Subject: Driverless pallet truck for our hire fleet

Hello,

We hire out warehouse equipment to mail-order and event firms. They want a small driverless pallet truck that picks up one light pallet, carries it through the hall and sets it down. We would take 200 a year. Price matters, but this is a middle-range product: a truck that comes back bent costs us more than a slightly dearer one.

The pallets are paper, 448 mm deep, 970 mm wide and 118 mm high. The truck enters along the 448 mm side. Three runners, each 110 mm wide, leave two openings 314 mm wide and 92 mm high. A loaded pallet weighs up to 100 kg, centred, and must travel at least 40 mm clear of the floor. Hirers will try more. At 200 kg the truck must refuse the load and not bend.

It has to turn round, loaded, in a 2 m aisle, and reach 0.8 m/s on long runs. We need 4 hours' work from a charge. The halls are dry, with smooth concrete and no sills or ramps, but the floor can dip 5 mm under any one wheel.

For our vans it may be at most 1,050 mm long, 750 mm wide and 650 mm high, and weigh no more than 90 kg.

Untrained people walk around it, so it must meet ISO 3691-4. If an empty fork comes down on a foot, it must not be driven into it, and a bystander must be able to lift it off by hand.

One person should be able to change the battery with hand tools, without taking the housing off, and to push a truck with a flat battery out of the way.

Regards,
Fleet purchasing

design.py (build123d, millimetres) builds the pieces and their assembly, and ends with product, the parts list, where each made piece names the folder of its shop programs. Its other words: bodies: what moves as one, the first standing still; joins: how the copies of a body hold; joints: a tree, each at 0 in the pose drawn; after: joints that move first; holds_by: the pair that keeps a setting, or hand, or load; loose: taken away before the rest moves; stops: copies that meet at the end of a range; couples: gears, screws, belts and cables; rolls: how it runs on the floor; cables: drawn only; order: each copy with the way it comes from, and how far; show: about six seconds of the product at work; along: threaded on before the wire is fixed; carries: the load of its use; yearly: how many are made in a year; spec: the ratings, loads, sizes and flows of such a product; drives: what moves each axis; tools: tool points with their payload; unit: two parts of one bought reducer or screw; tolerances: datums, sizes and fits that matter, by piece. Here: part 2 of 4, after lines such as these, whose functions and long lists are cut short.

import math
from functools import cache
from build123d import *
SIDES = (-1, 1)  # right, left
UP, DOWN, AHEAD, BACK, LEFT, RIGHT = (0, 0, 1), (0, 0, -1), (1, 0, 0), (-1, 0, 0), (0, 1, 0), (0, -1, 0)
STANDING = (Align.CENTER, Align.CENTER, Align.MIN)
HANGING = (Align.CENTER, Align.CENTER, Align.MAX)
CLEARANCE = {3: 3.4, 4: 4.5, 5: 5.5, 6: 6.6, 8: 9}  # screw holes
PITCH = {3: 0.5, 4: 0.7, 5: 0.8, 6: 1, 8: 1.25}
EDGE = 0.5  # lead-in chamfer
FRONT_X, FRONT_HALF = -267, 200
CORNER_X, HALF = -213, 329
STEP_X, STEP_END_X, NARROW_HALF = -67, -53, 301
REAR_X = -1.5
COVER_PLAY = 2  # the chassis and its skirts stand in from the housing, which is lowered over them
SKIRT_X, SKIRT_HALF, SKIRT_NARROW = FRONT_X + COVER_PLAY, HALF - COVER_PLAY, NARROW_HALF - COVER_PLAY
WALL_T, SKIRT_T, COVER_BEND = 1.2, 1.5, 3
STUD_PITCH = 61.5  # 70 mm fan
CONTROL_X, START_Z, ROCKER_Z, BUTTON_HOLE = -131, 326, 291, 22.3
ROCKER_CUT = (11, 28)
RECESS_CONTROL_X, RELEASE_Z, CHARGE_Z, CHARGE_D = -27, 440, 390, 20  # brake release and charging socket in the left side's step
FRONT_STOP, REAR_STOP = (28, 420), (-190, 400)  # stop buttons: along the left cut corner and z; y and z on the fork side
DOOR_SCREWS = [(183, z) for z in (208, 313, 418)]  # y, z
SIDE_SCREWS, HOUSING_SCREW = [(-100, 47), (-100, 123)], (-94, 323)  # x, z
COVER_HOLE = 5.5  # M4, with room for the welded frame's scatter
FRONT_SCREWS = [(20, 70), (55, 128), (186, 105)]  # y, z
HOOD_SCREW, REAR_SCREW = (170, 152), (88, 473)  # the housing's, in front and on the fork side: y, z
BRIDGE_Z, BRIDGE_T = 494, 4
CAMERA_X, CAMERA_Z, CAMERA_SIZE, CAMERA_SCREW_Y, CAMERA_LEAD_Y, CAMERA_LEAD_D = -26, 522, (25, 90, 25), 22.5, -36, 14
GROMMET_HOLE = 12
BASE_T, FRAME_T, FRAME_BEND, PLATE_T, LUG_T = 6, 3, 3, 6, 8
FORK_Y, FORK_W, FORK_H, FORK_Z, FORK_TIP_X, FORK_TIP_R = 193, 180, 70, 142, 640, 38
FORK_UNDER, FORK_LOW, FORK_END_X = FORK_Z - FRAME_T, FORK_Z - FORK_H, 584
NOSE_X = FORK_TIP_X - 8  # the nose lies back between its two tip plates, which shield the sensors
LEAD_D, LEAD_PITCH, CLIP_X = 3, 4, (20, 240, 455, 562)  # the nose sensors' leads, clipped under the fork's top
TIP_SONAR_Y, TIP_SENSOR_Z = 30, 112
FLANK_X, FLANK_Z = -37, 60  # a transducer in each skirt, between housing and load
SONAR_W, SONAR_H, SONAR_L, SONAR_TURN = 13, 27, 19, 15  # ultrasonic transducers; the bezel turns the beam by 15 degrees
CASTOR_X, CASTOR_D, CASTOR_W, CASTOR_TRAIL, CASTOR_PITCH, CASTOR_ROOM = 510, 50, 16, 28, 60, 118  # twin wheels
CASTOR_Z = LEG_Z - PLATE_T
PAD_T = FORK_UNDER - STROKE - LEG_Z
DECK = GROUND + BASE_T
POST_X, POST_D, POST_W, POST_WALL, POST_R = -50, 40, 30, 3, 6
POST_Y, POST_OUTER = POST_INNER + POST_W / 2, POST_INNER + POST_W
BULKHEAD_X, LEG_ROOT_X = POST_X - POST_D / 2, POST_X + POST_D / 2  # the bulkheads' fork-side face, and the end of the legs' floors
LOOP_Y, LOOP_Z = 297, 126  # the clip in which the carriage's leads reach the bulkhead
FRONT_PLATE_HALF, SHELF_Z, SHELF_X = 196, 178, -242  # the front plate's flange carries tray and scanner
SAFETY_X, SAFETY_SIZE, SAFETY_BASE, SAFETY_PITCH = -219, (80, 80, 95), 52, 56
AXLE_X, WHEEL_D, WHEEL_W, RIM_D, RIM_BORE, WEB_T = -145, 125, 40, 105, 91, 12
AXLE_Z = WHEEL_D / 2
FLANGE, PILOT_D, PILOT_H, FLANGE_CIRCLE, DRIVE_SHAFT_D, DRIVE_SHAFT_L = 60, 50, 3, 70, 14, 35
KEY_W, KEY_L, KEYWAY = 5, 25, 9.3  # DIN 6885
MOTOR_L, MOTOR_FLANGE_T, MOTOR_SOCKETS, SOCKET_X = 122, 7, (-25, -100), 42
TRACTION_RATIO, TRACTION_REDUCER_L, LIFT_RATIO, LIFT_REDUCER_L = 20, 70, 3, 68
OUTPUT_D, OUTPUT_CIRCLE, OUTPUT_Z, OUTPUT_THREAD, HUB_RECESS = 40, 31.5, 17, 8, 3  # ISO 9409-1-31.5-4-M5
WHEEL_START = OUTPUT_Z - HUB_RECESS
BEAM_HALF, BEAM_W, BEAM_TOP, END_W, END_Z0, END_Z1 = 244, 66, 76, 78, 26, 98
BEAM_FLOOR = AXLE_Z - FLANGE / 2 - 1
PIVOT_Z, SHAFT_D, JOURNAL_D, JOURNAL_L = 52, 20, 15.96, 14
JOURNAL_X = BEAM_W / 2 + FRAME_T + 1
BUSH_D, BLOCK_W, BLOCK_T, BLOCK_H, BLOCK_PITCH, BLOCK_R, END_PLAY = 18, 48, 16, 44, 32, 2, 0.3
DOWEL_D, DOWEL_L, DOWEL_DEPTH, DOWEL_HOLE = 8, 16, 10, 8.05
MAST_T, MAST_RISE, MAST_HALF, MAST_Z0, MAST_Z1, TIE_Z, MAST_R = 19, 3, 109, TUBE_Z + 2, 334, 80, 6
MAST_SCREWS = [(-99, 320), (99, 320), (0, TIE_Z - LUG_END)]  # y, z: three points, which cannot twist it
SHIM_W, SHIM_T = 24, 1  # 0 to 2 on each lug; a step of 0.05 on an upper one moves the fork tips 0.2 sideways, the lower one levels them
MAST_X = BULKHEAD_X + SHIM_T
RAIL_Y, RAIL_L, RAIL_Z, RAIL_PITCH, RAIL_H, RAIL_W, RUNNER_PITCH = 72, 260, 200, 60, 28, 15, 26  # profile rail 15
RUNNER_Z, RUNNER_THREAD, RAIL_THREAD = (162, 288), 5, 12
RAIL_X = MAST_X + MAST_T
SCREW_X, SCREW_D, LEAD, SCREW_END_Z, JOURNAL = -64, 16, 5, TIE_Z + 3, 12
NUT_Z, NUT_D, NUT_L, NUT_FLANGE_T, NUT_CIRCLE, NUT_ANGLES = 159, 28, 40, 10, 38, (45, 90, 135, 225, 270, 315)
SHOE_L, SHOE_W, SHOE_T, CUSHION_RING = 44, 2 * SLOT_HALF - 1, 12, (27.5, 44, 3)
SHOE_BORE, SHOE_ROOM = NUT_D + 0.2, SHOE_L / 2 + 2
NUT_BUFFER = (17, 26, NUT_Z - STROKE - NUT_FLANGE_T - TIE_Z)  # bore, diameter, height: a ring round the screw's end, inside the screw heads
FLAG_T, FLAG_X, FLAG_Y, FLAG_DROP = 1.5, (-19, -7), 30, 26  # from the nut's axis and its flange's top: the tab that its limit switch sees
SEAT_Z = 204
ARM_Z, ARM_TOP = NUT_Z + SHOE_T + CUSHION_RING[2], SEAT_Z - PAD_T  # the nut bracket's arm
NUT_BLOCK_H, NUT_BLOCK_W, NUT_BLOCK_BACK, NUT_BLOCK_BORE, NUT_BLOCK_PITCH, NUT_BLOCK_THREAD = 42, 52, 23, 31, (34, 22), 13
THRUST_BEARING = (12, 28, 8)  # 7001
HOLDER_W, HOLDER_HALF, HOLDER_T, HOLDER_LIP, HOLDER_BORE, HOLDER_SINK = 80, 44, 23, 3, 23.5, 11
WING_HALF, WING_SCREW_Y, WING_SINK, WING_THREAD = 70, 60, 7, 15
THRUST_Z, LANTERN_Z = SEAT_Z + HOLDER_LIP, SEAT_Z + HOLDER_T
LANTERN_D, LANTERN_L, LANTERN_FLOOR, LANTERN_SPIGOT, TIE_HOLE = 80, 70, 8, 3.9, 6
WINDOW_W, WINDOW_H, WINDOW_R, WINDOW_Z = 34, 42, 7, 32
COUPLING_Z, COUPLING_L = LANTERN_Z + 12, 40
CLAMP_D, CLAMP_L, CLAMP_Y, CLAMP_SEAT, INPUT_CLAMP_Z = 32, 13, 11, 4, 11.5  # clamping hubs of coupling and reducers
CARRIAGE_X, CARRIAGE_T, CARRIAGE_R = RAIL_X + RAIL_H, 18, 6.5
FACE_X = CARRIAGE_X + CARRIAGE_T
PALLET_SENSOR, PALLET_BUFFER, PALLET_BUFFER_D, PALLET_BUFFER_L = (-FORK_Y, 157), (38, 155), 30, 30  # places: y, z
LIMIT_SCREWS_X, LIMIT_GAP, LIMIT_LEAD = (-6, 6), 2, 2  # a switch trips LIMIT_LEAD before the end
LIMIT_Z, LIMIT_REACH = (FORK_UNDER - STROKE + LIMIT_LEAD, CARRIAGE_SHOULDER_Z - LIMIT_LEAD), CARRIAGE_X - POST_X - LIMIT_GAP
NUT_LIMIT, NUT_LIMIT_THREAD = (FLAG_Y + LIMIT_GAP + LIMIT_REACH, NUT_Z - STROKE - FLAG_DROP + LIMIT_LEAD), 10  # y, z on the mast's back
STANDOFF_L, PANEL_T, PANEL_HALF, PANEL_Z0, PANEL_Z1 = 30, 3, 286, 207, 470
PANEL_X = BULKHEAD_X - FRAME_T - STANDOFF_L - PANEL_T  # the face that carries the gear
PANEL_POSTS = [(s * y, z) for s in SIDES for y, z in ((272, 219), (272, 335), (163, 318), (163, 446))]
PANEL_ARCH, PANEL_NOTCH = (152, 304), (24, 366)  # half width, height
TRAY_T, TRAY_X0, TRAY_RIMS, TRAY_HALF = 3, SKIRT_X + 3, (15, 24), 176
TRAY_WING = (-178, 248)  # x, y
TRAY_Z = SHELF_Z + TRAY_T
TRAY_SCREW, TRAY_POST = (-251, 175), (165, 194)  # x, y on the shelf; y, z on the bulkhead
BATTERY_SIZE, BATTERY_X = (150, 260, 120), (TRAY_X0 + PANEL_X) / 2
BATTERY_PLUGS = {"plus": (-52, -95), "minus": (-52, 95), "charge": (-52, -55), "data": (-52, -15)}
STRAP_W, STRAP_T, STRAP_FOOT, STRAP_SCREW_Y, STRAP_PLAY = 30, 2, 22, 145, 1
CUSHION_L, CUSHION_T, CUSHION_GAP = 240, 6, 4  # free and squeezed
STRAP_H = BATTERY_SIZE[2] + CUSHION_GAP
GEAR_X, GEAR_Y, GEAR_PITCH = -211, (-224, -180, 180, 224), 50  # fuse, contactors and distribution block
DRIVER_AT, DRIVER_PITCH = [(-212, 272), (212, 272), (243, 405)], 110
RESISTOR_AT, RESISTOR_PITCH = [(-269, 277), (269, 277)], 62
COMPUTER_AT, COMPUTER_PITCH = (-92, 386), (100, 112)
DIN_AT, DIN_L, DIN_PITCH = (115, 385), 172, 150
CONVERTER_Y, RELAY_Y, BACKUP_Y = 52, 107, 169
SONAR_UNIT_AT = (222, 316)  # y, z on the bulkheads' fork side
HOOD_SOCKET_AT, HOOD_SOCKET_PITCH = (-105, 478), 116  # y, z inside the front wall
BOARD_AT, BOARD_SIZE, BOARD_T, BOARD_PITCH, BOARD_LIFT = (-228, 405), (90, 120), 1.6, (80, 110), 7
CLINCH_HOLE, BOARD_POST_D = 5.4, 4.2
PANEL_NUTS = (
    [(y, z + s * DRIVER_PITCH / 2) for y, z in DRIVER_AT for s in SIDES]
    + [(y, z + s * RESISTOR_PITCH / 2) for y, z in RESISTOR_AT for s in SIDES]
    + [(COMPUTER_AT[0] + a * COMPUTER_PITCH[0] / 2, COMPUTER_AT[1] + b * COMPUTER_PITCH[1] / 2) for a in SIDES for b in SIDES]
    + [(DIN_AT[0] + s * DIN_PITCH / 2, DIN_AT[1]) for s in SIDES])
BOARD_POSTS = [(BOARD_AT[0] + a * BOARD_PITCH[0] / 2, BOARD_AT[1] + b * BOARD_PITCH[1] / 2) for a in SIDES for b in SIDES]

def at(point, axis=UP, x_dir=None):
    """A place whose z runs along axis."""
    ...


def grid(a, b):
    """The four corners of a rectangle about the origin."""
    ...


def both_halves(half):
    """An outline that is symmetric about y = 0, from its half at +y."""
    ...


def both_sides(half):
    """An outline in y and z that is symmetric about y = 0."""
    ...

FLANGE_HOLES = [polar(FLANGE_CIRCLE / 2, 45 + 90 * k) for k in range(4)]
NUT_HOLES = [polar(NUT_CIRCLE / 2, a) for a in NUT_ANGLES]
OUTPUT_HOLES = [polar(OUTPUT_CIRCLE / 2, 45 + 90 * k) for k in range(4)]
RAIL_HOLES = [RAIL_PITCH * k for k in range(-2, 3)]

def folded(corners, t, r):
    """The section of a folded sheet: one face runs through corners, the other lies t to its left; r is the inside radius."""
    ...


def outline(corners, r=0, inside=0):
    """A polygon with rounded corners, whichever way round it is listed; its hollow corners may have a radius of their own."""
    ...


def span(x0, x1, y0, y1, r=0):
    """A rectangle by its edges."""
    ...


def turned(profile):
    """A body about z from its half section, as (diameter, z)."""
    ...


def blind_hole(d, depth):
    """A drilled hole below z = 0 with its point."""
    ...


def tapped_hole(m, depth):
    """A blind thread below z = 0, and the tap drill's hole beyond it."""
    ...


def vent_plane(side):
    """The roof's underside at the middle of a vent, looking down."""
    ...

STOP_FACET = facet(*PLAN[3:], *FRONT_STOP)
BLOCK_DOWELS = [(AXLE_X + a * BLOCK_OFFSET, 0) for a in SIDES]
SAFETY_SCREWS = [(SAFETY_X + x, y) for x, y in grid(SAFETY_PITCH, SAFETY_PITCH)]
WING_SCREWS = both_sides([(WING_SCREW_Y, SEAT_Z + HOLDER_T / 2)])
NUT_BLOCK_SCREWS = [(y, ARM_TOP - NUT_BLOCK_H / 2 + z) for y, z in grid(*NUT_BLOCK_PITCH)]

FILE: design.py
# ---------------------------------------------------------------- pendulum axle and castors

def make_axle_beam():
    """A trough in which the motors lie; x = 0 is the wheels' axis."""
    with BuildPart() as beam:
        with BuildSketch(Plane.XZ):
            add(folded([(BEAM_W / 2, BEAM_TOP), (BEAM_W / 2, BEAM_FLOOR), (-BEAM_W / 2, BEAM_FLOOR), (-BEAM_W / 2, BEAM_TOP)], FRAME_T, FRAME_BEND))
        extrude(amount=BEAM_HALF, both=True)
        with Locations(at((0, 0, PIVOT_Z), AHEAD)):
            Hole(SHAFT_D / 2 + 0.1)
    return beam.part


def make_axle_end():
    """The reducer sits on z = 0, with its pilot in the large hole; y is up."""
    with BuildPart() as end:
        with BuildSketch():
            add(span(-END_W / 2, END_W / 2, END_Z0 - AXLE_Z, END_Z1 - AXLE_Z, 5))
            Circle(PILOT_D / 2 + 0.1, mode=Mode.SUBTRACT)
            with Locations(*FLANGE_HOLES):
                Circle(CLEARANCE[5] / 2, mode=Mode.SUBTRACT)
        extrude(amount=LUG_T)
    return end.part


# From the shaft's end to its shoulder, as (diameter, z)
JOURNAL_PROFILE = [(JOURNAL_D - 2 * EDGE, JOURNAL_X + JOURNAL_L), (JOURNAL_D, JOURNAL_X + JOURNAL_L - EDGE), (JOURNAL_D, JOURNAL_X),
                   (SHAFT_D - 0.6, JOURNAL_X), (SHAFT_D, JOURNAL_X - 0.3)]


def make_pivot_shaft():
    half = [(0, JOURNAL_X + JOURNAL_L), *JOURNAL_PROFILE]
    return turned(half + [(d, -z) for d, z in half[::-1]])


def make_journal_block():
    """Its bore runs along z, its foot faces -y."""
    foot = DECK - PIVOT_Z
    with BuildPart() as block:
        with BuildSketch() as shape:
            add(span(-BLOCK_W / 2, BLOCK_W / 2, foot, foot + BLOCK_H))
            fillet(shape.vertices().group_by(Axis.Y)[-1], BLOCK_R)
            Circle(BUSH_D / 2, mode=Mode.SUBTRACT)
        extrude(amount=-BLOCK_T)
        chamfer(block.edges().filter_by(GeomType.CIRCLE).filter_by(lambda e: e.is_closed), EDGE)
        with Locations(*[at((s * BLOCK_PITCH / 2, foot, -BLOCK_T / 2), RIGHT) for s in SIDES]):
            Hole(CLEARANCE[6] / 2)
        with Locations(at((0, foot, -BLOCK_T / 2), RIGHT)):
            add(blind_hole(DOWEL_D, DOWEL_DEPTH + 1), mode=Mode.SUBTRACT)
    return block.part


def make_bush():
    return turned([(16, -11), (BUSH_D - 0.4, -11), (BUSH_D, -10.4), (BUSH_D, 0), (24, 0), (24, 1), (17, 1), (16, 0.5)])


def make_castor_plate():
    """Its top is at z = 0."""
    with BuildPart() as plate:
        with BuildSketch():
            RectangleRounded(74, 74, 6)
            with GridLocations(CASTOR_PITCH, CASTOR_PITCH, 2, 2):
                Circle(CLEARANCE[6] / 2, mode=Mode.SUBTRACT)
        extrude(amount=-3)
        add(turned([(0, -3), (40, -3), (48, -7), (12, -7), (12, -16.1), (18, -16.1), (16, -17.5), (0, -17.5)]))  # upper race and king pin
    return plate.part


CASTOR_AXLE, CASTOR_TRACK = (CASTOR_TRAIL, 0, CASTOR_D / 2 - CASTOR_Z), CASTOR_W + 3


def make_castor_fork():
    inside, x, z = CASTOR_TRACK + CASTOR_W + 1, CASTOR_AXLE[0], CASTOR_AXLE[2]
    with BuildPart() as fork:
        with BuildSketch(Plane.XZ):
            add(outline([(-22, -13), (-22, -20), (x - 8, z - 9), (x + 9, z - 9), (x + 9, -20), (22, -13)], 3))
        extrude(amount=inside / 2 + 3, both=True)
        with Locations((0, 0, -16)):
            Box(100, inside, CASTOR_Z, align=HANGING, mode=Mode.SUBTRACT)
        add(turned([(0, -7.05), (48, -7.05), (50, -10), (44, -13.5), (0, -13.5)]))  # lower race
        Hole(6.05)
        with Locations(at(CASTOR_AXLE, LEFT)):
            Cylinder(6.5, inside + 12)
            Cylinder(6.5, inside, mode=Mode.SUBTRACT)
            Cylinder(4, inside)
            Cylinder(6, CASTOR_TRACK - CASTOR_W - 1)  # spacer between the wheels
    return fork.part


def make_castor_wheel():
    with BuildPart() as wheel:
        Cylinder(CASTOR_D / 2, CASTOR_W)
        fillet(wheel.edges().filter_by(GeomType.CIRCLE), 2.5)
        Cylinder(9, CASTOR_W + 0.8)
        Hole(4.03)
    return wheel.part


# ---------------------------------------------------------------- servo drives. Each lies along z, with its flange at z = 0 and its shaft toward +z

def make_motor():
    with BuildPart() as motor:
        with BuildSketch():
            RectangleRounded(FLANGE, FLANGE, 3)
            with Locations(*FLANGE_HOLES):
                Circle(CLEARANCE[5] / 2, mode=Mode.SUBTRACT)
        extrude(amount=-MOTOR_FLANGE_T)
        with BuildSketch():
            RegularPolygon(FLANGE / 2, 8, major_radius=False, rotation=22.5)
        extrude(amount=-MOTOR_L)
        chamfer(motor.edges().group_by(Axis.Z)[0], 2)
        Cylinder(PILOT_D / 2 - 0.02, PILOT_H, align=STANDING)
        with Locations(*[(SOCKET_X - 8, 0, z) for z in MOTOR_SOCKETS]):  # power with brake, and encoder
            Box(16, 20, 16)
        add(turned([(0, PILOT_H), (15.05, PILOT_H), (15.05, -11.9), (32, -11.9), (32, -52.1), (12.05, -52.1), (12.05, -63.9), (45, -63.9),
                    (45, -68.1), (12.05, -68.1), (12.05, -97.9), (31, -97.9), (31, -100.1), (0, -100.1)]), mode=Mode.SUBTRACT)
    return motor.part


MOTOR_SHAFT_L = 27


def make_motor_rotor():
    """Shaft, magnet rotor, brake disc and encoder disc."""
    return turned([(0, MOTOR_SHAFT_L), (13, MOTOR_SHAFT_L), (DRIVE_SHAFT_D, MOTOR_SHAFT_L - EDGE), (DRIVE_SHAFT_D, PILOT_H), (15, PILOT_H), (15, -12),
                   (31, -12), (31, -52), (12, -52), (12, -64), (44, -64), (44, -68), (12, -68), (12, -98), (30, -98), (30, -100), (0, -100)])


def reducer_case(length, pilot, output):
    """pilot is the spigot's height, output the diameter that turns in it."""
    with BuildPart() as case:
        Cylinder(FLANGE / 2 - 0.5, length, align=HANGING)
        for top, thickness in ((0, 10), (26 - length, 26)):
            with BuildSketch(Plane.XY.offset(top)):
                RectangleRounded(FLANGE, FLANGE, 3)
            extrude(amount=-thickness)
        Cylinder(PILOT_D / 2 - 0.02, pilot, align=STANDING)
        chamfer(case.edges().group_by(Axis.Z)[-1], EDGE)
        with Locations(*[(x, y, z) for x, y in FLANGE_HOLES for z in (0, 12 - length)]):
            Cylinder(5 / 2, 12, align=HANGING, mode=Mode.SUBTRACT)
        add(turned([(0, pilot), (output + 0.05, pilot), (output + 0.05, -15.9), (44, -15.9), (44, 30.9 - length), (36, 30.9 - length),
                    (36, 3.5 - length), (PILOT_D, 3.5 - length), (PILOT_D, -length), (0, -length)]), mode=Mode.SUBTRACT)
        with Locations(clamp_screw(INPUT_CLAMP_Z - length)):  # for the key of the clamping screw
            Cylinder(4, FLANGE, align=STANDING, mode=Mode.SUBTRACT)
    return case.part


def make_lift_reducer():
    return reducer_case(LIFT_REDUCER_L, PILOT_H, 17)


def make_wheel_reducer():
    return reducer_case(TRACTION_REDUCER_L, LUG_T, OUTPUT_D)


def make_wheel_reducer_output():
    """Flange and planet carrier; they run in the reducer's taper roller bearings."""
    d, back = OUTPUT_D - 0.02, 40 - TRACTION_REDUCER_L
    with BuildPart() as flange:
        add(turned([(0, OUTPUT_Z - 4), (20, OUTPUT_Z - 4), (20, OUTPUT_Z), (d - 1, OUTPUT_Z), (d, OUTPUT_Z - EDGE), (d, -16), (43.9, -16), (43.9, back), (0, back)]))
        with Locations(*[(x, y, OUTPUT_Z) for x, y in OUTPUT_HOLES]):
            Cylinder(5 / 2, OUTPUT_THREAD, align=HANGING, mode=Mode.SUBTRACT)
    return flange.part


KEY_SEAT = at((DRIVE_SHAFT_D / 2 - 3, 0, DRIVE_SHAFT_L - 2 - KEY_L / 2), AHEAD, UP)


def make_key():
    with BuildPart() as key:
        with BuildSketch():
            SlotOverall(KEY_L, KEY_W)
        extrude(amount=KEY_W)
        chamfer(key.faces().sort_by(Axis.Z)[0].edges() + key.faces().sort_by(Axis.Z)[-1].edges(), 0.3)
    return key.part


def make_lift_reducer_output():
    """Keyed shaft and planet carrier."""
    d, length = DRIVE_SHAFT_D - 0.02, LIFT_REDUCER_L
    with BuildPart() as shaft:
        add(turned([(0, DRIVE_SHAFT_L), (d - 1, DRIVE_SHAFT_L), (d, DRIVE_SHAFT_L - EDGE), (d, PILOT_H),
                    (17, PILOT_H), (17, -16), (43.9, -16), (43.9, 40 - length), (0, 40 - length)]))
        with BuildSketch(KEY_SEAT):
            SlotOverall(KEY_L, KEY_W)
        extrude(amount=KEY_W, mode=Mode.SUBTRACT)
    return shaft.part


def clamp_screw(z):
    """Where the M4 screw of a clamping hub bears."""
    return at((CLAMP_SEAT, CLAMP_Y, z), AHEAD)


def clamp_cut(z):
    """The slit of a clamping hub, and the hole of the screw that draws it shut."""
    with BuildPart() as cut:
        with Locations((0, CLAMP_D / 2, z)):
            Box(1.2, CLAMP_D, CLAMP_L)
        with Locations(clamp_screw(z)):
            add(turned([(0, 20), (7.4, 20), (7.4, 0), (CLEARANCE[4], 0), (CLEARANCE[4], -CLAMP_SEAT), (4, -CLAMP_SEAT), (4, -20), (0, -20)]))
    return cut.part


def make_reducer_input():
    """Sun gear and clamping hub; z = 0 is the motor's flange."""
    z0, z1 = INPUT_CLAMP_Z - CLAMP_L / 2, INPUT_CLAMP_Z + CLAMP_L / 2
    with BuildPart() as hub:
        add(turned([(DRIVE_SHAFT_D, z0), (CLAMP_D, z0), (CLAMP_D, z1), (20, z1), (20, 31), (43.9, 31),
                    (43.9, 39.9), (0, 39.9), (0, MOTOR_SHAFT_L + 1), (DRIVE_SHAFT_D, MOTOR_SHAFT_L + 1)]))
        add(clamp_cut(INPUT_CLAMP_Z), mode=Mode.SUBTRACT)
    return hub.part


WHEEL_END = WHEEL_START + WHEEL_W


def make_wheel_hub():
    """It centres on the reducer's flange."""
    web = WHEEL_START + WEB_T
    with BuildPart() as hub:
        add(turned([(20, web), (20, OUTPUT_Z), (OUTPUT_D + 0.02, OUTPUT_Z), (OUTPUT_D + 0.02, WHEEL_START + EDGE), (OUTPUT_D + 1, WHEEL_START),
                    (RIM_D, WHEEL_START), (RIM_D, WHEEL_END), (RIM_BORE + 2, WHEEL_END), (RIM_BORE, web + 3), (RIM_BORE - 6, web)]))
        with Locations(*[(x, y, web) for x, y in OUTPUT_HOLES]):
            Hole(CLEARANCE[5] / 2)
    return hub.part


def make_tyre():
    """Cast polyurethane, slightly crowned."""
    middle = WHEEL_START + WHEEL_W / 2
    return turned([(RIM_D, WHEEL_START), (WHEEL_D - 5, WHEEL_START), (WHEEL_D - 0.8, WHEEL_START + 2),
                   (WHEEL_D, middle), (WHEEL_D - 0.8, WHEEL_END - 2), (WHEEL_D - 5, WHEEL_END), (RIM_D, WHEEL_END)])


def make_ring(bore, d, length, z=0):
    return turned([(bore, z), (d, z), (d, z + length), (bore, z + length)])


def make_inner_ring(bore, outside, width):
    return make_ring(bore, bore + 0.32 * (outside - bore), width)


def make_outer_ring(bore, outside, width):
    inside, race = bore + 0.32 * (outside - bore) + 0.1, outside - 0.32 * (outside - bore)
    return turned([(inside, 0.3), (race, 0.3), (race, 0), (outside, 0), (outside, width), (race, width), (race, width - 0.3), (inside, width - 0.3)])


# ---------------------------------------------------------------- lift

THRUST_TOP = THRUST_Z + 2 * THRUST_BEARING[2]
LOCK_L, SCREW_TOP = 10, COUPLING_Z + CLAMP_L
FLAG_SCREWS = (1, 2)  # of the nut's six


def make_ball_screw():
    thread_end = THRUST_TOP + LOCK_L + 4
    return turned([(0, SCREW_END_Z), (SCREW_D - 1.6, SCREW_END_Z), (SCREW_D, SCREW_END_Z + 0.8), (SCREW_D, THRUST_Z), (JOURNAL, THRUST_Z),
                   (JOURNAL, thread_end), (10, thread_end), (10, SCREW_TOP - EDGE), (9, SCREW_TOP), (0, SCREW_TOP)])


def make_ball_nut():
    """The flange bears upward at z = 0."""
    with BuildPart() as nut:
        with BuildSketch():
            Circle(24)
            Rectangle(40, 48, mode=Mode.INTERSECT)
            with Locations(*NUT_HOLES):
                Circle(CLEARANCE[5] / 2, mode=Mode.SUBTRACT)
        extrude(amount=-NUT_FLANGE_T)
        Cylinder(NUT_D / 2 - 0.01, NUT_L, align=STANDING)
        chamfer(nut.edges().group_by(Axis.Z)[-1], 0.8)
        Hole(SCREW_D / 2 + 0.05)
    return nut.part


def make_nut_shoe():
    """It lies on the nut's flange, and slides in the mast's window to keep the nut from turning."""
    with BuildPart() as shoe:
        with BuildSketch():
            RectangleRounded(SHOE_L, SHOE_W, 3)
            Circle(SHOE_BORE / 2, mode=Mode.SUBTRACT)
            with Locations(*NUT_HOLES):
                Circle(5 / 2, mode=Mode.SUBTRACT)
        extrude(amount=SHOE_T)
    return shoe.part


def make_nut_flag():
    """It is held under two of the flange's screws, clear of the buffer ring; its tab hangs behind the mast."""
    (back, front), inner, outer = FLAG_X, NUT_BUFFER[1] / 2 + 1.5, NUT_CIRCLE / 2 + 5.5
    with BuildPart() as flag:
        with BuildSketch(Plane.YZ):
            add(folded([(FLAG_Y, -FLAG_DROP), (FLAG_Y, -NUT_FLANGE_T), (0, -NUT_FLANGE_T)], FLAG_T, FLAG_T))
        extrude(amount=NUT_CIRCLE, both=True)
        with BuildSketch():
            add(outline([(back, 2 * FLAG_Y), (back, 8), (-12.5, 8), (-6, inner), (5, inner), (5, outer), (front, outer), (front, 2 * FLAG_Y)], 1))
            with Locations(*[NUT_HOLES[k] for k in FLAG_SCREWS]):
                Circle(CLEARANCE[5] / 2, mode=Mode.SUBTRACT)
        extrude(amount=-2 * FLAG_DROP, mode=Mode.INTERSECT)
    return flag.part


def make_nut_bracket():
    """The screw's axis is z. The arm only lies on the nut's cushion, at z = 0: the nut lifts the forks, and cannot pull them down."""
    face, top = CARRIAGE_X - SCREW_X, ARM_TOP - ARM_Z
    with BuildPart() as bracket:
        with BuildSketch(Plane.XY.offset(top)):
            add(span(-NUT_BLOCK_BACK, face, -NUT_BLOCK_W / 2, NUT_BLOCK_W / 2, 3))
            Circle(NUT_BLOCK_BORE / 2, mode=Mode.SUBTRACT)
        extrude(amount=-NUT_BLOCK_H)
        with BuildSketch():  # room for the shoe
            add(span(-2 * NUT_BLOCK_BACK, SHOE_ROOM, -NUT_BLOCK_W, NUT_BLOCK_W))
        extrude(amount=-NUT_BLOCK_H, mode=Mode.SUBTRACT)
        chamfer(bracket.edges().filter_by(lambda e: e.is_closed), EDGE)
        with Locations(*[at((face, y, z - ARM_Z), AHEAD) for y, z in NUT_BLOCK_SCREWS]):
            add(tapped_hole(6, NUT_BLOCK_THREAD), mode=Mode.SUBTRACT)
    return bracket.part


def make_bearing_plate():
    """It stands on the steps of the mast, and its wings are screwed against the mast's face."""
    seat, half, wing = THRUST_BEARING[1], HOLDER_W / 2, MAST_X - SCREW_X
    with BuildPart() as plate:
        with BuildSketch():
            add(outline(both_halves([(half, HOLDER_HALF), (wing, HOLDER_HALF), (wing, WING_HALF), (-half, WING_HALF)]), 3, MAST_R))
        extrude(amount=HOLDER_T)
        with Locations(*[at((-half, y, z - SEAT_Z), BACK) for y, z in WING_SCREWS]):
            CounterBoreHole(CLEARANCE[6] / 2, 5.5, WING_SINK)
        add(turned([(0, 0), (HOLDER_BORE, 0), (HOLDER_BORE, HOLDER_LIP), (seat, HOLDER_LIP),
                    (seat, HOLDER_T - EDGE), (seat + 2 * EDGE, HOLDER_T), (0, HOLDER_T)]), mode=Mode.SUBTRACT)
        with Locations(*[at((x, y, 0), DOWN) for x, y in FLANGE_HOLES]):
            CounterBoreHole(CLEARANCE[5] / 2, 5, HOLDER_SINK)
    return plate.part


SPIGOT_D = THRUST_BEARING[1] - 0.04
LANTERN_OUTSIDE = [(SPIGOT_D - 2 * EDGE, -LANTERN_SPIGOT), (SPIGOT_D, EDGE - LANTERN_SPIGOT), (SPIGOT_D, 0), (LANTERN_D - 2 * EDGE, 0), (LANTERN_D, EDGE)]
LANTERN_INSIDE = [(PILOT_D + 2 * EDGE, LANTERN_L), (PILOT_D, LANTERN_L - EDGE), (PILOT_D, LANTERN_FLOOR), (HOLDER_BORE, LANTERN_FLOOR)]


def make_lantern():
    """Holds the reducer over the coupling; its spigot centres it and retains the bearings."""
    with BuildPart() as lantern:
        add(turned([(HOLDER_BORE, -LANTERN_SPIGOT), *LANTERN_OUTSIDE, (LANTERN_D, LANTERN_L - EDGE), (LANTERN_D - 2 * EDGE, LANTERN_L), *LANTERN_INSIDE]))
        with Locations(*[(x, y, LANTERN_L) for x, y in FLANGE_HOLES]):
            Hole(TIE_HOLE / 2)
        with BuildSketch(Plane.YZ):  # for the key of the coupling's screws
            with Locations((0, WINDOW_Z)):
                RectangleRounded(WINDOW_W, WINDOW_H, WINDOW_R)
        extrude(amount=LANTERN_D, mode=Mode.SUBTRACT)
    return lantern.part


def make_lock_nut():
    with BuildPart() as nut:
        Cylinder(8.5, LOCK_L, align=STANDING)
        with BuildSketch(Plane.XY.offset(4)):
            RegularPolygon(8.5, 6, major_radius=False)
        extrude(amount=LOCK_L - 4)
        Hole(JOURNAL / 2)
    return nut.part


COUPLING_CLAMPS = (CLAMP_L / 2, COUPLING_L - CLAMP_L / 2)


def make_coupling():
    with BuildPart() as coupling:
        add(turned([(10, 0), (CLAMP_D, 0), (CLAMP_D, 14), (26, 14), (26, 22), (CLAMP_D, 22), (CLAMP_D, COUPLING_L),
                    (DRIVE_SHAFT_D, COUPLING_L), (DRIVE_SHAFT_D, 22), (20, 22), (20, 14), (10, 14)]))
        with BuildSketch(Plane.XY.offset(22)):
            add(span(-KEYWAY, 0, -KEY_W / 2, KEY_W / 2))
        extrude(amount=COUPLING_L, mode=Mode.SUBTRACT)
        for z in COUPLING_CLAMPS:
            add(clamp_cut(z), mode=Mode.SUBTRACT)
    return coupling.part


def rail_section(play):
    w, n, h = RAIL_W / 2 + play, 5.5 + play, RAIL_W
    return outline(both_sides([(w, -play), (w, 0.45 * h), (n, 0.58 * h), (n, 0.68 * h), (w, 0.8 * h), (w, h - 0.75 + play), (w - 0.75, h + play)]))


RAIL_SINK = 5.3


def make_rail():
    with BuildPart() as rail:
        with BuildSketch(Plane.YZ):
            add(rail_section(0))
        extrude(amount=RAIL_L / 2, both=True)
        with Locations(*[(x, 0, RAIL_W) for x in RAIL_HOLES]):
            CounterBoreHole(CLEARANCE[4] / 2, 3.75, RAIL_SINK)
    return rail.part


def make_rail_block():
    with BuildPart() as block:
        with Locations((0, 0, 4.3)):
            Box(39.4, 34, RAIL_H - 4.3, align=STANDING)
            Box(61.4, 33, RAIL_H - 5.5, align=STANDING)  # end caps with wipers
        with BuildSketch(Plane.YZ):
            add(rail_section(0.05))
        extrude(amount=RAIL_L, both=True, mode=Mode.SUBTRACT)
        with Locations((0, 0, RAIL_H)), GridLocations(RUNNER_PITCH, RUNNER_PITCH, 2, 2):
            Cylinder(4 / 2, RUNNER_THREAD, align=HANGING, mode=Mode.SUBTRACT)
    return block.part


def make_pad(d, height=PAD_T):
    return turned([(0, 0), (d, 0), (0.84 * d, -height), (0, -height)])


# ---------------------------------------------------------------- supply and controls

GEAR_SCREWS = [(GEAR_X + a * GEAR_PITCH / 2, y) for y in GEAR_Y for a in SIDES]
STRAP_SCREWS = both_halves([(BATTERY_X, STRAP_SCREW_Y)])


def make_battery_tray():
    """The battery lies between its rims, the switchgear on its wings."""
    (wing_x, wing_y), (low, high) = TRAY_WING, TRAY_RIMS
    with BuildPart() as tray:
        with BuildSketch(Plane.XZ):
            add(folded([(PANEL_X, SHELF_Z + high), (PANEL_X, TRAY_Z), (TRAY_X0, TRAY_Z), (TRAY_X0, SHELF_Z + low)], TRAY_T, TRAY_T))
        extrude(amount=wing_y, both=True)
        with BuildSketch():
            add(outline(both_halves([(0, TRAY_HALF), (wing_x, TRAY_HALF), (wing_x, wing_y), (SHELF_X - 1, wing_y), (SHELF_X - 1, FRONT_PLATE_HALF),
                                     (FRONT_X - 10, FRONT_PLATE_HALF)]), 4))
            with Locations(*both_halves([TRAY_SCREW])):
                Circle(COVER_HOLE / 2, mode=Mode.SUBTRACT)
            with Locations(*GEAR_SCREWS, *STRAP_SCREWS):
                Circle(CLINCH_HOLE / 2, mode=Mode.SUBTRACT)
            with Locations(*SAFETY_SCREWS):  # round the heads of the scanner's screws
                Circle(7, mode=Mode.SUBTRACT)
        extrude(amount=2 * SHELF_Z, mode=Mode.INTERSECT)
        with Locations(*[at((PANEL_X, y, z), BACK) for y, z in both_sides([TRAY_POST])]):
            Hole(CLEARANCE[6] / 2, 2 * TRAY_T)
    return tray.part


def make_battery_strap():
    length = BATTERY_SIZE[1] + 2 * STRAP_PLAY
    foot = length / 2 + STRAP_T + STRAP_FOOT
    with BuildPart() as strap:
        with BuildSketch(Plane.YZ):
            add(folded(both_sides([(-foot, 0), (-length / 2, 0), (-length / 2, STRAP_H)]), STRAP_T, STRAP_T))
        extrude(amount=STRAP_W / 2, both=True)
        with Locations(*both_halves([(0, STRAP_SCREW_Y)])):
            Hole(CLEARANCE[4] / 2)
    return strap.part


def make_battery_cushion():
    with BuildPart() as cushion:
        Box(STRAP_W, CUSHION_L, CUSHION_T, align=HANGING)
    return cushion.part


def make_battery():
    with BuildPart() as battery:
        Box(*BATTERY_SIZE, align=STANDING)
        fillet(battery.edges(), 4)
        with Locations(*[(x, y, BATTERY_SIZE[2]) for x, y in BATTERY_PLUGS.values()]):  # keyed sockets
            Cylinder(10, 10, align=STANDING)
    return battery.part


def make_electronics_plate():
    with BuildPart() as plate:
        with BuildSketch(Plane.YZ.offset(PANEL_X)):
            add(outline(both_sides([(PANEL_ARCH[0], PANEL_ARCH[1]), (PANEL_ARCH[0], PANEL_Z0),
                                    (PANEL_HALF, PANEL_Z0), (PANEL_HALF, PANEL_Z1), (PANEL_NOTCH[0], PANEL_Z1), PANEL_NOTCH]), 6))
            with Locations(*PANEL_POSTS):
                Circle(CLEARANCE[5] / 2, mode=Mode.SUBTRACT)
            with Locations(*PANEL_NUTS):
                Circle(CLINCH_HOLE / 2, mode=Mode.SUBTRACT)
            with Locations(*BOARD_POSTS):
                Circle(BOARD_POST_D / 2, mode=Mode.SUBTRACT)
        extrude(amount=PANEL_T)
    return plate.part


def make_io_board():
    with BuildPart() as board:
        with BuildSketch():
            RectangleRounded(*BOARD_SIZE, 3)
            with GridLocations(*BOARD_PITCH, 2, 2):
                Circle(1.6, mode=Mode.SUBTRACT)
        extrude(amount=BOARD_T)
    return board.part


FOOT_T = 4


def flanged_case(foot, holes, case, sockets, socket=(14, 14, 8)):
    """A bought unit on a mounting foot for M4 screws, with keyed sockets on its top."""
    with BuildPart() as unit:
        with BuildSketch():
            RectangleRounded(*foot, 3)
            with Locations(*holes):
                Circle(CLEARANCE[4] / 2, mode=Mode.SUBTRACT)
        extrude(amount=FOOT_T)
        with BuildSketch():
            RectangleRounded(*case[:2], 3)
        extrude(amount=case[2])
        with Locations(*[(x, y, case[2]) for x, y in sockets]):
            Box(*socket, align=STANDING)
    return unit.part


DRIVER_H, DRIVER_SOCKETS = 34, {"supply": (-24, 32), "safety": (0, 32), "bus in": (24, 32), "resistor": (24, -10), "resistor return": (24, 10),
                                "release in": (0, 10), "release out": (0, -10), "bus out": (-24, 0), "motor": (-24, -32), "limit": (0, -32), "encoder": (24, -32)}
COMPUTER_H, COMPUTER_SOCKETS = 42, {"supply": (-45, 28), "bus": (45, 0), "scanner": (-15, 28), "camera": (15, 28), "safety scanner": (-15, -28), "battery": (15, -28)}
SONAR_UNIT_H, SONAR_SOCKETS = 24, {"inner tip": (0, -34), "outer tip": (0, -12), "flank": (0, 10), "outputs": (0, 32)}
CONTACTOR_H, FUSE_H, DISTRIBUTOR_H, RESISTOR_H = 52, 22, 30, 15
FUSE_POLES = {"in": (0, -11), "out": (0, 11), "small": (-13, 0)}
CONTACTOR_POLES = {**FUSE_POLES, "in tap": (13, -11), "out tap": (13, 11)}
DISTRIBUTOR_POLES = {"plus": (9, 13), "minus": (9, -13), "right": (-9, 0), "left": (-9, 13), "lift": (9, 0), "controls": (-9, -13)}
RESISTOR_POLES = {"first": (0, -14), "second": (0, 14)}

def make_servo_driver():
    return flanged_case((76, 122), [(0, s * DRIVER_PITCH / 2) for s in SIDES], (76, 96, DRIVER_H), DRIVER_SOCKETS.values())


def make_computer():
    return flanged_case((128, 124), grid(*COMPUTER_PITCH), (128, 100, COMPUTER_H), COMPUTER_SOCKETS.values())


def make_sonar_unit():
    return flanged_case((74, 122), [(0, s * DRIVER_PITCH / 2) for s in SIDES], (74, 98, SONAR_UNIT_H), SONAR_SOCKETS.values())


def make_resistor():
    return flanged_case((28, 72), [(0, s * RESISTOR_PITCH / 2) for s in SIDES], (20, 50, RESISTOR_H), RESISTOR_POLES.values(), (8, 8, 8))


def tray_unit(height, poles):
    return flanged_case((40, 60), [(0, s * GEAR_PITCH / 2) for s in SIDES], (40, 40, height), poles, (10, 10, 8))


def make_contactor():
    return tray_unit(CONTACTOR_H, CONTACTOR_POLES.values())


def make_fuse_holder():
    return tray_unit(FUSE_H, FUSE_POLES.values())


def make_distributor():
    return tray_unit(DISTRIBUTOR_H, DISTRIBUTOR_POLES.values())


DIN_H, DIN_W = 7.5, 35  # EN 60715


def make_din_rail():
    with BuildPart() as rail:
        with BuildSketch(Plane.YZ):
            add(folded(both_sides([(-DIN_W / 2, DIN_H - 1), (-13.5, DIN_H - 1), (-13.5, 0)]), 1, 0.8))
        extrude(amount=DIN_L / 2, both=True)
        with GridLocations(DIN_PITCH, 0, 2, 1):
            Hole(CLEARANCE[4] / 2)
    return rail.part


DIN_DEPTH = 100
RELAY_TERMINALS = {name: (x, 40 - 20 * k) for x, names in (
    (22, ("supply", "board", "right sonar", "right", "first coil")),
    (0, ("hood", "scanner", "right edge", "left edge")),
    (-22, ("lift", "left sonar", "left", "second coil"))) for k, name in enumerate(names)}
CONVERTER_TERMINALS = {"in": (8, 0), "return": (0, -36), "relay": (-8, 36), "computer": (8, 18), "board": (8, -18), "backup": (-8, 9)}
BACKUP_TERMINALS = {"in": (12, 0), "out": (0, 36)}


def din_module(width, terminals):
    """Its spring foot grips the rail's lips."""
    with BuildPart() as module:
        with Locations((0, 0, DIN_H - 4)):
            Box(width, 99, DIN_DEPTH - DIN_H + 4, align=STANDING)
        with BuildSketch(Plane.YZ):
            add(outline(both_sides([(DIN_W / 2 + 0.5, 0), (DIN_W / 2 - 0.6, DIN_H - 1), (DIN_W / 2, DIN_H - 1), (DIN_W / 2, DIN_H)])))
        extrude(amount=width, both=True, mode=Mode.SUBTRACT)
        with Locations(*[(x, y, DIN_DEPTH) for x, y in terminals.values()]):
            Box(14, 9, 8, align=STANDING)
    return module.part


def make_safety_scanner():
    """It hangs head down from its foot, at z = 0."""
    length, width, height = SAFETY_SIZE
    with BuildPart() as scanner:
        with BuildSketch():
            RectangleRounded(length, width, 8)
        extrude(amount=-SAFETY_BASE)
        add(turned([(0, 0), (40, 0), (40, 10 - height), (66, 10 - height), (66, 3 - height), (60, -height), (0, -height)]))
        with GridLocations(SAFETY_PITCH, SAFETY_PITCH, 2, 2):
            Cylinder(5 / 2, 8, align=HANGING, mode=Mode.SUBTRACT)
    return scanner.part


def make_safety_window():
    low = 10 - SAFETY_SIZE[2]
    return turned([(68, -SAFETY_BASE), (72, -SAFETY_BASE), (66, low), (62, low)])


BEZEL_HALF = SONAR_W / 2 + 2
SONAR_FACE = Location((0, 0, 2 + BEZEL_HALF * math.tan(math.radians(SONAR_TURN))), (0, SONAR_TURN, 0))


def make_transducer(panel):
    """It snaps into a panel whose front is at z = 0; its bezel turns the beam from +z toward +x."""
    with BuildPart() as transducer:
        with BuildSketch():
            RectangleRounded(2 * BEZEL_HALF, SONAR_H + 4, 1)
        extrude(amount=BEZEL_HALF)
        split(bisect_by=Plane(SONAR_FACE), keep=Keep.BOTTOM)
        Box(SONAR_W, SONAR_H, SONAR_L, align=HANGING)
        with BuildSketch(Plane.YZ):  # snap wedges
            for s in SIDES:
                add(outline([(s * SONAR_H / 2, -panel), (s * (SONAR_H / 2 + 0.7), -panel), (s * SONAR_H / 2, -panel - 8)]))
        extrude(amount=3, both=True)
        with Locations(SONAR_FACE):  # the sounding face
            Box(SONAR_W - 4, SONAR_H - 6, 0.6, align=HANGING, mode=Mode.SUBTRACT)
    return transducer.part


HOOD_W, HOOD_H, HOOD_T = 100, 24, 28
HOOD_SOCKETS = {name: (11 * k - 44, 0) for k, name in enumerate(
    ("start", "switch in", "switch out", "fan", "rear stop", "speaker", "charge", "release", "front stop"))}
HOOD_PLUGS = {name: (11 * k - 44, -HOOD_H) for k, name in enumerate(
    ("switch in", "release", "start", "fan", "speaker", "charge", "switch out", "safety", "backup"))}


def make_hood_socket():
    """Its foot lies on z = 0; the plug enters from -y."""
    with BuildPart() as socket:
        with BuildSketch():
            RectangleRounded(HOOD_SOCKET_PITCH + 12, HOOD_H, 3)
            with GridLocations(HOOD_SOCKET_PITCH, 0, 2, 1):
                Circle(CLEARANCE[4] / 2, mode=Mode.SUBTRACT)
        extrude(amount=FOOT_T)
        Box(HOOD_W, HOOD_H, HOOD_T, align=STANDING)
        with BuildSketch(Plane.XY.offset(5.9)):  # the mouth, with a recess for each latch
            add(span(-44.1, 44.1, -HOOD_H / 2, 0.1))
            add(span(-45, 45, -6.1, 0.1))
        extrude(amount=HOOD_T - 11.8, mode=Mode.SUBTRACT)
    return socket.part


def make_hood_plug():
    """In the coordinates of its socket."""
    with BuildPart() as plug:
        with Locations((0, -HOOD_H, 1)):
            Box(HOOD_W, HOOD_H, HOOD_T - 1, align=STANDING)
        with BuildSketch(Plane.XY.offset(6)):
            add(outline(both_sides([(44, -HOOD_H / 2), (44, -6), (44.6, -6), (43.5, 0)])))
        extrude(amount=HOOD_T - 12)
    return plug.part


def make_cover_pad():
    """Self-adhesive foam, a third thicker than its gap; the housing's edge rides up its flank."""
    return turned([(CLEARANCE[4], 0), (15, 0), (9, COVER_PLAY + 0.7), (CLEARANCE[4], COVER_PLAY + 0.7)])


def make_camera():
    with BuildPart() as camera:
        with BuildSketch():
            RectangleRounded(*CAMERA_SIZE[:2], 6)
        extrude(amount=CAMERA_SIZE[2])
        with Locations(*[at((CAMERA_SIZE[0] / 2, y, CAMERA_SIZE[2] / 2), AHEAD) for y in (-25, 0, 25)]):  # lenses
            Cylinder(6, 2, mode=Mode.SUBTRACT)
        with GridLocations(0, 2 * CAMERA_SCREW_Y, 1, 2):
            Cylinder(3 / 2, 6, align=STANDING, mode=Mode.SUBTRACT)
    return camera.part


def make_grommet():
    """A split snap bushing; its flange bears on z = 0, and its barb catches over the bridge."""
    d, grip = GROMMET_HOLE - 0.1, BRIDGE_T + 0.3
    return turned([(10, -1.5), (15, -1.5), (15, 0), (d, 0), (d, grip), (d + 1.1, grip), (d - 0.7, grip + 4), (10, grip + 4)])


CLIP_L = 16


def make_cable_clip():
    """Its foot is self-adhesive; up to four leads run along x, and its arm holds them down on the sheet."""
    half, t = 2 * LEAD_PITCH, 1.5
    with BuildPart() as clip:
        with BuildSketch(Plane.YZ):
            add(outline([(half, 0), (half + 11, 0), (half + 11, t), (half + t, t), (half + t, LEAD_D + t), (-half - t, LEAD_D + t),
                         (-half - t, t), (-half, t), (-half, LEAD_D), (half, LEAD_D)]))
        extrude(amount=CLIP_L / 2, both=True)
    return clip.part


SENSOR_FRONT, SENSOR_BACK = 5, 32


def make_barrel_sensor():
    """M12 x 1; it looks along +z, and the panel's front is at z = 0."""
    return turned([(0, -SENSOR_BACK), (12, -SENSOR_BACK), (12, SENSOR_FRONT), (0, SENSOR_FRONT)])


def make_limit_switch():
    """Inductive; its foot is screwed down on z = 0, and its head looks along +x: at the carriage plate's back, or at the nut's flag."""
    with BuildPart() as switch:
        with BuildSketch():
            add(span(-14, LIMIT_REACH, -9, 9, 1))
            with Locations(*[(x, 0) for x in LIMIT_SCREWS_X]):
                Circle(CLEARANCE[3] / 2, mode=Mode.SUBTRACT)
        extrude(amount=12)
    return switch.part


STUD_L, STUD_COLLAR, FAN_T, GRILLE_T, SPEAKER_T = 25, 1, 15, 3, 3


def make_weld_stud():
    return turned([(0, 0), (5.5, 0), (5.5, STUD_COLLAR), (4, STUD_COLLAR), (4, STUD_L - 0.4), (3.2, STUD_L), (0, STUD_L)])


def make_fan():
    with BuildPart() as frame:
        with BuildSketch():
            RectangleRounded(70, 70, 4)
            Circle(33.5, mode=Mode.SUBTRACT)
            with GridLocations(STUD_PITCH, STUD_PITCH, 2, 2):
                Circle(CLEARANCE[4] / 2, mode=Mode.SUBTRACT)
        extrude(amount=FAN_T)
        with BuildSketch():  # motor base on four struts
            Circle(15)
            Rectangle(68, 3)
            Rectangle(3, 68)
        extrude(amount=2.5)
        add(turned([(0, 0), (3, 0), (3, 10), (5, 10), (5, 11), (0, 11)]))
    return frame.part


def make_fan_rotor():
    with BuildPart() as rotor:
        with PolarLocations(0, 7), Locations(Location((23, 0, 8.6), (35, 0, 0))):
            Box(18, 16, 1)
        add(turned([(3.05, 2.6), (30, 2.6), (30, FAN_T - 0.5), (0, FAN_T - 0.5), (0, 11.1), (5.2, 11.1), (5.2, 9.9), (3.05, 9.9)]))
    return rotor.part


def make_fan_guard():
    with BuildPart() as guard:
        with BuildSketch():
            RectangleRounded(70, 70, 4)
            Circle(33.5, mode=Mode.SUBTRACT)
            with GridLocations(STUD_PITCH, STUD_PITCH, 2, 2):
                Circle(CLEARANCE[4] / 2, mode=Mode.SUBTRACT)
        extrude(amount=GRILLE_T)
        with BuildSketch(Plane.XY.offset(GRILLE_T)):
            for radius in (27.5, 21, 14.5, 8):
                Circle(radius + 0.75)
                Circle(radius - 0.75, mode=Mode.SUBTRACT)
            Rectangle(68, 2)
            Rectangle(2, 68)
        extrude(amount=-1.5)
    return guard.part


def make_loudspeaker():
    with BuildPart() as speaker:
        with BuildSketch():
            RectangleRounded(74, 74, 7)
            Circle(33, mode=Mode.SUBTRACT)
            with GridLocations(STUD_PITCH, STUD_PITCH, 2, 2):
                Circle(CLEARANCE[4] / 2, mode=Mode.SUBTRACT)
        extrude(amount=SPEAKER_T)
        add(turned([(0, 10), (20, 15), (66, 1), (70, 1), (70, SPEAKER_T), (45, 18), (45, 31), (0, 31)]))
    return speaker.part


# Panel controls face +z, with the panel's front at z = 0.

BUTTON_DEPTH, STOP_DEPTH, SWITCH_DEPTH, CHARGE_DEPTH = 34, 47, 24, 26


def make_push_button():
    return turned([(0, -BUTTON_DEPTH), (20, -BUTTON_DEPTH), (20, -16), (22, -16), (22, 0), (30, 0), (30, 2), (27, 4), (18.2, 4), (18.2, 0), (0, 0)])


def make_button_cap():
    return turned([(0, 0), (18, 0), (18, 3.5), (16, 4.5), (9, 4.5), (9, 4.1), (0, 4.1)])


def make_stop_button():
    return turned([(0, -STOP_DEPTH), (21, -STOP_DEPTH), (21, -13), (22, -13), (22, 0), (29.5, 0), (29.5, 11), (0, 11)])


def make_stop_head():
    return turned([(0, 11), (22, 11), (22, 18), (40, 20), (40, 27), (34, 31), (0, 33)])


def make_charging_socket():
    return turned([(0, -CHARGE_DEPTH), (CHARGE_D, -CHARGE_DEPTH), (CHARGE_D, 0), (27, 0), (27, 3), (CHARGE_D, 3), (CHARGE_D, 9), (16, 9), (16, 2), (0, 2)])


def make_main_switch():
    width, height = ROCKER_CUT
    with BuildPart() as housing:
        with BuildSketch():
            RectangleRounded(width + 4, height + 3, 1)
        extrude(amount=2)
        Box(width - 0.2, height - 0.2, SWITCH_DEPTH, align=HANGING)
        with BuildSketch(Plane.YZ):  # snap wedges
            for s in SIDES:
                add(outline([(s * (height / 2 - 0.2), -WALL_T), (s * (height / 2 + 0.6), -WALL_T), (s * (height / 2 - 0.2), -9)]))
        extrude(amount=2.5, both=True)
        Box(width - 1, height - 4, 2, align=STANDING, mode=Mode.SUBTRACT)
    return housing.part


def make_switch_rocker():
    half = ROCKER_CUT[1] / 2 - 2.2
    with BuildPart() as rocker:
        with BuildSketch(Plane.YZ):
            add(outline([(-half, 0), (half, 0), (half, 2.4), (0, 2.6), (1 - half, 6)]))
        extrude(amount=ROCKER_CUT[0] / 2 - 0.7, both=True)
    return rocker.part


# ---------------------------------------------------------------- fasteners

CAP_HEAD = {3: 5.5, 4: 7, 5: 8.5, 6: 10, 8: 13}
BUTTON_HEAD = {3: 5.7, 4: 7.6, 5: 9.5, 6: 10.5, 8: 14}


@cache
def make_screw(standard, m, length):
    """ISO 4762 cap screw or ISO 7380 button head; the head bears on z = 0."""
    tip = min(0.12 * m, 0.6)
    if standard == "ISO4762":
        d, h, key = CAP_HEAD[m], m, 0.8 * m
        head = [(d, 0), (d, 0.9 * h), (0.9 * d, h)]
    else:
        d, h, key = BUTTON_HEAD[m], 0.55 * m, 0.6 * m
        head = [(d, 0), (d, 0.15 * h), (0.9 * d, 0.4 * h), (0.7 * d, 0.75 * h), (0.42 * d, h)]
    with BuildPart() as screw:
        add(turned([(0, -length), (m - 2 * tip, -length), (m, tip - length), (m, 0), *head, (0, h)]))
        with BuildSketch(Plane.XY.offset(h)):
            RegularPolygon(key / 2, 6, major_radius=False)
        extrude(amount=-0.55 * h, mode=Mode.SUBTRACT)
    return screw.part


def make_nut(m, flats, height):
    with BuildPart() as nut:
        with BuildSketch():
            RegularPolygon(flats / 2, 6, major_radius=False)
            Circle(m / 2, mode=Mode.SUBTRACT)
        extrude(amount=height)
    return nut.part


WELD_NUTS = {4: (7, 3.5), 6: (10, 5)}  # DIN 928: square, height


def make_weld_nut(m):
    flats, height = WELD_NUTS[m]
    with BuildPart() as nut:
        Box(flats, flats, height, align=STANDING)
        Hole(m / 2)
    return nut.part


def make_dowel():
    lead = 0.1 * DOWEL_D
    return turned([(0, 0), (DOWEL_D - 2 * lead, 0), (DOWEL_D, lead), (DOWEL_D, DOWEL_L - lead), (DOWEL_D - 2 * lead, DOWEL_L), (0, DOWEL_L)])


def make_clinch_nut():
    return turned([(4, -0.9), (CLINCH_HOLE, -0.9), (CLINCH_HOLE, 0), (7.9, 0), (7.9, 2), (4, 2)])


def make_standoff():
    undercut = 1.5 * PITCH[5]
    with BuildPart() as standoff:
        Cylinder(4.72, STANDOFF_L, align=STANDING)
        chamfer(standoff.edges().filter_by(GeomType.CIRCLE), 0.64)
        with BuildSketch():
            RegularPolygon(4, 6, major_radius=False, rotation=30)
        extrude(amount=STANDOFF_L, mode=Mode.INTERSECT)
        with Locations((0, 0, STANDOFF_L)):
            Cylinder(5 / 2, 10, align=HANGING, mode=Mode.SUBTRACT)
        add(turned([(0, 0), (3.96, 0), (3.96, -undercut), (5, -undercut), (5, -7.52), (4.04, -8), (0, -8)]))
    return standoff.part


# ---------------------------------------------------------------- places. Of a pair, the right one comes first

def beside(place, x=0, y=0, z=0, over=False):
    """A place in another's coordinates; over turns it upside down."""
    return place * Location((x, y, z), (180 if over else 0, 0, 0))


def facing(point, way):
    """A place that looks along a level way, with its y up."""
    return at(point, way, Vector(UP).cross(Vector(way)))


def upright(x, y, z, side):
    """A place that faces one side of the truck."""
    return facing((x, y, z), (0, side, 0))


def on_panel(y, z, lift=0):
    return facing((PANEL_X - lift, y, z), BACK)


FORKS = [Pos(0, s * FORK_Y) for s in SIDES]
HEELS = [Location((FACE_X + LUG_T / 2, s * FORK_Y, 0), (0, 0, turn)) for s, turn in zip(SIDES, (180, 0))]
CASTORS = [Pos(CASTOR_X, s * FORK_Y, CASTOR_Z) for s in SIDES]
CASTOR_WHEELS = [beside(p * at(CASTOR_AXLE, LEFT), z=s * CASTOR_TRACK / 2) for p in CASTORS for s in SIDES]
LUGS = [at((BULKHEAD_X, y, z), AHEAD, way) for (y, z), way in zip(MAST_SCREWS, (RIGHT, LEFT, DOWN))]
SHIMS = [at((BULKHEAD_X, y, z), AHEAD, way) for (y, z), way in zip(MAST_SCREWS, (DOWN, DOWN, RIGHT))]
MAST_WASHERS = [beside(p, z=SHIM_T + t) for p, t in zip(LUGS, (MAST_T, MAST_T, MAST_T + MAST_RISE))]
PALLET_STOPS = [at((FACE_X, y, z), AHEAD) for y, z in both_sides([PALLET_BUFFER])]
BLOCKS = [facing((x - a * BLOCK_T / 2, 0, PIVOT_Z), (-a, 0, 0)) for a, (x, _) in zip(SIDES, BLOCK_DOWELS)]

DRIVES = [at((AXLE_X, s * BEAM_HALF, AXLE_Z), (0, s, 0), UP) for s in SIDES]
LIFT_DRIVE = at((SCREW_X, 0, LANTERN_Z + LANTERN_L), DOWN, BACK)
MOTORS = [beside(d, z=-TRACTION_REDUCER_L) for d in DRIVES] + [beside(LIFT_DRIVE, z=-LIFT_REDUCER_L)]
THRUST_BEARINGS = [Pos(SCREW_X, 0, THRUST_Z + k * THRUST_BEARING[2]) for k in range(2)]
RAILS = [at((RAIL_X, s * RAIL_Y, RAIL_Z), AHEAD, UP) for s in SIDES]
LIMITS = [upright(POST_X, -POST_OUTER, z, -1) for z in LIMIT_Z] + [facing((MAST_X, *NUT_LIMIT), BACK)]  # forks down, forks up, nut down
SENSORS = [at((NOSE_X, s * FORK_Y, TIP_SENSOR_Z), AHEAD) for s in SIDES] + [at((FACE_X, *PALLET_SENSOR), AHEAD)]
TIP_SONARS = [at((NOSE_X, s * (FORK_Y + a * TIP_SONAR_Y), TIP_SENSOR_Z), AHEAD, (0, s * a, 0)) for s in SIDES for a in SIDES]  # inner, outer
FLANK_SONARS = [at((FLANK_X, s * (SKIRT_NARROW + SKIRT_T), FLANK_Z), (0, s, 0), AHEAD) for s in SIDES]
SONAR_UNITS = [facing((BULKHEAD_X, s * SONAR_UNIT_AT[0], SONAR_UNIT_AT[1]), AHEAD) for s in SIDES]
SAFETY_SCANNER = Pos(SAFETY_X, 0, SHELF_Z - FRAME_T)

FUSE, FIRST_CONTACTOR, SECOND_CONTACTOR, DISTRIBUTOR = [Location((GEAR_X, y, TRAY_Z), (0, 0, 90)) for y in GEAR_Y]
BATTERY = Pos(BATTERY_X, 0, TRAY_Z)
STANDOFFS = PANEL_POSTS + both_sides([TRAY_POST])[::-1]
DRIVERS, RESISTORS = [[on_panel(*place) for place in places] for places in (DRIVER_AT, RESISTOR_AT)]
COMPUTER, BOARD = on_panel(*COMPUTER_AT), on_panel(*BOARD_AT, BOARD_LIFT)
CONVERTER, RELAY, BACKUP = [on_panel(y, DIN_AT[1]) for y in (CONVERTER_Y, RELAY_Y, BACKUP_Y)]
VENTS = [Location(vent_plane(s)) for s in SIDES]
FAN, SPEAKER = [beside(v, z=STUD_COLLAR) for v in VENTS]
HOOD = facing((FRONT_X + STUD_COLLAR, *HOOD_SOCKET_AT), AHEAD)
STUDS = ([beside(p, x, y) for p in VENTS for x, y in grid(STUD_PITCH, STUD_PITCH)]
         + [beside(HOOD, s * HOOD_SOCKET_PITCH / 2, 0, -STUD_COLLAR) for s in SIDES])
SKIN = HALF + WALL_T
START, MAIN_SWITCH = upright(CONTROL_X, -SKIN, START_Z, -1), upright(CONTROL_X, -SKIN, ROCKER_Z, -1)
RELEASE, CHARGER = [upright(RECESS_CONTROL_X, NARROW_HALF + WALL_T, z, 1) for z in (RELEASE_Z, CHARGE_Z)]
STOPS = [beside(p, z=WALL_T) for p in (Location(STOP_FACET), facing((REAR_X, *REAR_STOP), AHEAD))]
SKIRT_SCREWS = ([upright(x, s * (SKIRT_HALF + SKIRT_T), z, s) for s in SIDES for x, z in SIDE_SCREWS]
                + [facing((SKIRT_X - SKIRT_T, y, z), BACK) for y, z in both_sides(FRONT_SCREWS)])
PADDED_SCREWS = ([upright(HOUSING_SCREW[0], s * SKIN, HOUSING_SCREW[1], s) for s in SIDES]
                 + [facing((FRONT_X - WALL_T, y, z), BACK) for y, z in both_sides([HOOD_SCREW])])
HOUSING_SCREWS = PADDED_SCREWS + [facing((REAR_X + WALL_T, y, z), AHEAD) for y, z in both_sides([REAR_SCREW])]
DOOR_PLACES = [facing((FRONT_X - 2 * WALL_T, y, z), BACK) for y, z in both_sides(DOOR_SCREWS)]
TRAY_SCREWS = [Pos(x, y, TRAY_Z) for x, y in both_halves([TRAY_SCREW])]
SONAR_SCREWS = [beside(p, 0, a * DRIVER_PITCH / 2, FOOT_T) for p in SONAR_UNITS for a in SIDES]
COVER_NUTS = [beside(p, z=-t - FRAME_T, over=True) for places, t in (
    (SKIRT_SCREWS, SKIRT_T), (PADDED_SCREWS, WALL_T + COVER_PLAY), (TRAY_SCREWS, TRAY_T), (SONAR_SCREWS, FOOT_T)) for p in places]
FORK_CLIPS = [at((x, s * (FORK_Y + LEAD_PITCH), FORK_UNDER), DOWN, (-s, 0, 0)) for s in SIDES for x in CLIP_X]
LOOP_CLIPS = [at((BULKHEAD_X, s * LOOP_Y, LOOP_Z), AHEAD, (0, 0, -s)) for s in SIDES]
CAP, BUTTON = "ISO4762", "ISO7380"


# ---------------------------------------------------------------- harness


BEND_RADIUS = 3.3  # in cable diameters
RED, DARK, GREY, ORANGE, GREEN, VIOLET, YELLOW = [f"{colour} plastic" for colour in ("red", "black", "grey", "orange", "green", "#6a3d9a", "yellow")]


def xyz(point):
    return [round(v, 3) for v in point]


def port(place, x, y, z, way=UP):
    """Where a lead leaves a unit, and the way it leaves."""
    socket = place * at((x, y, z), way)
    return socket.position, Plane(socket).z_dir


def ports(place, sockets, height):
    return {name: port(place, x, y, height) for name, (x, y) in sockets.items()}
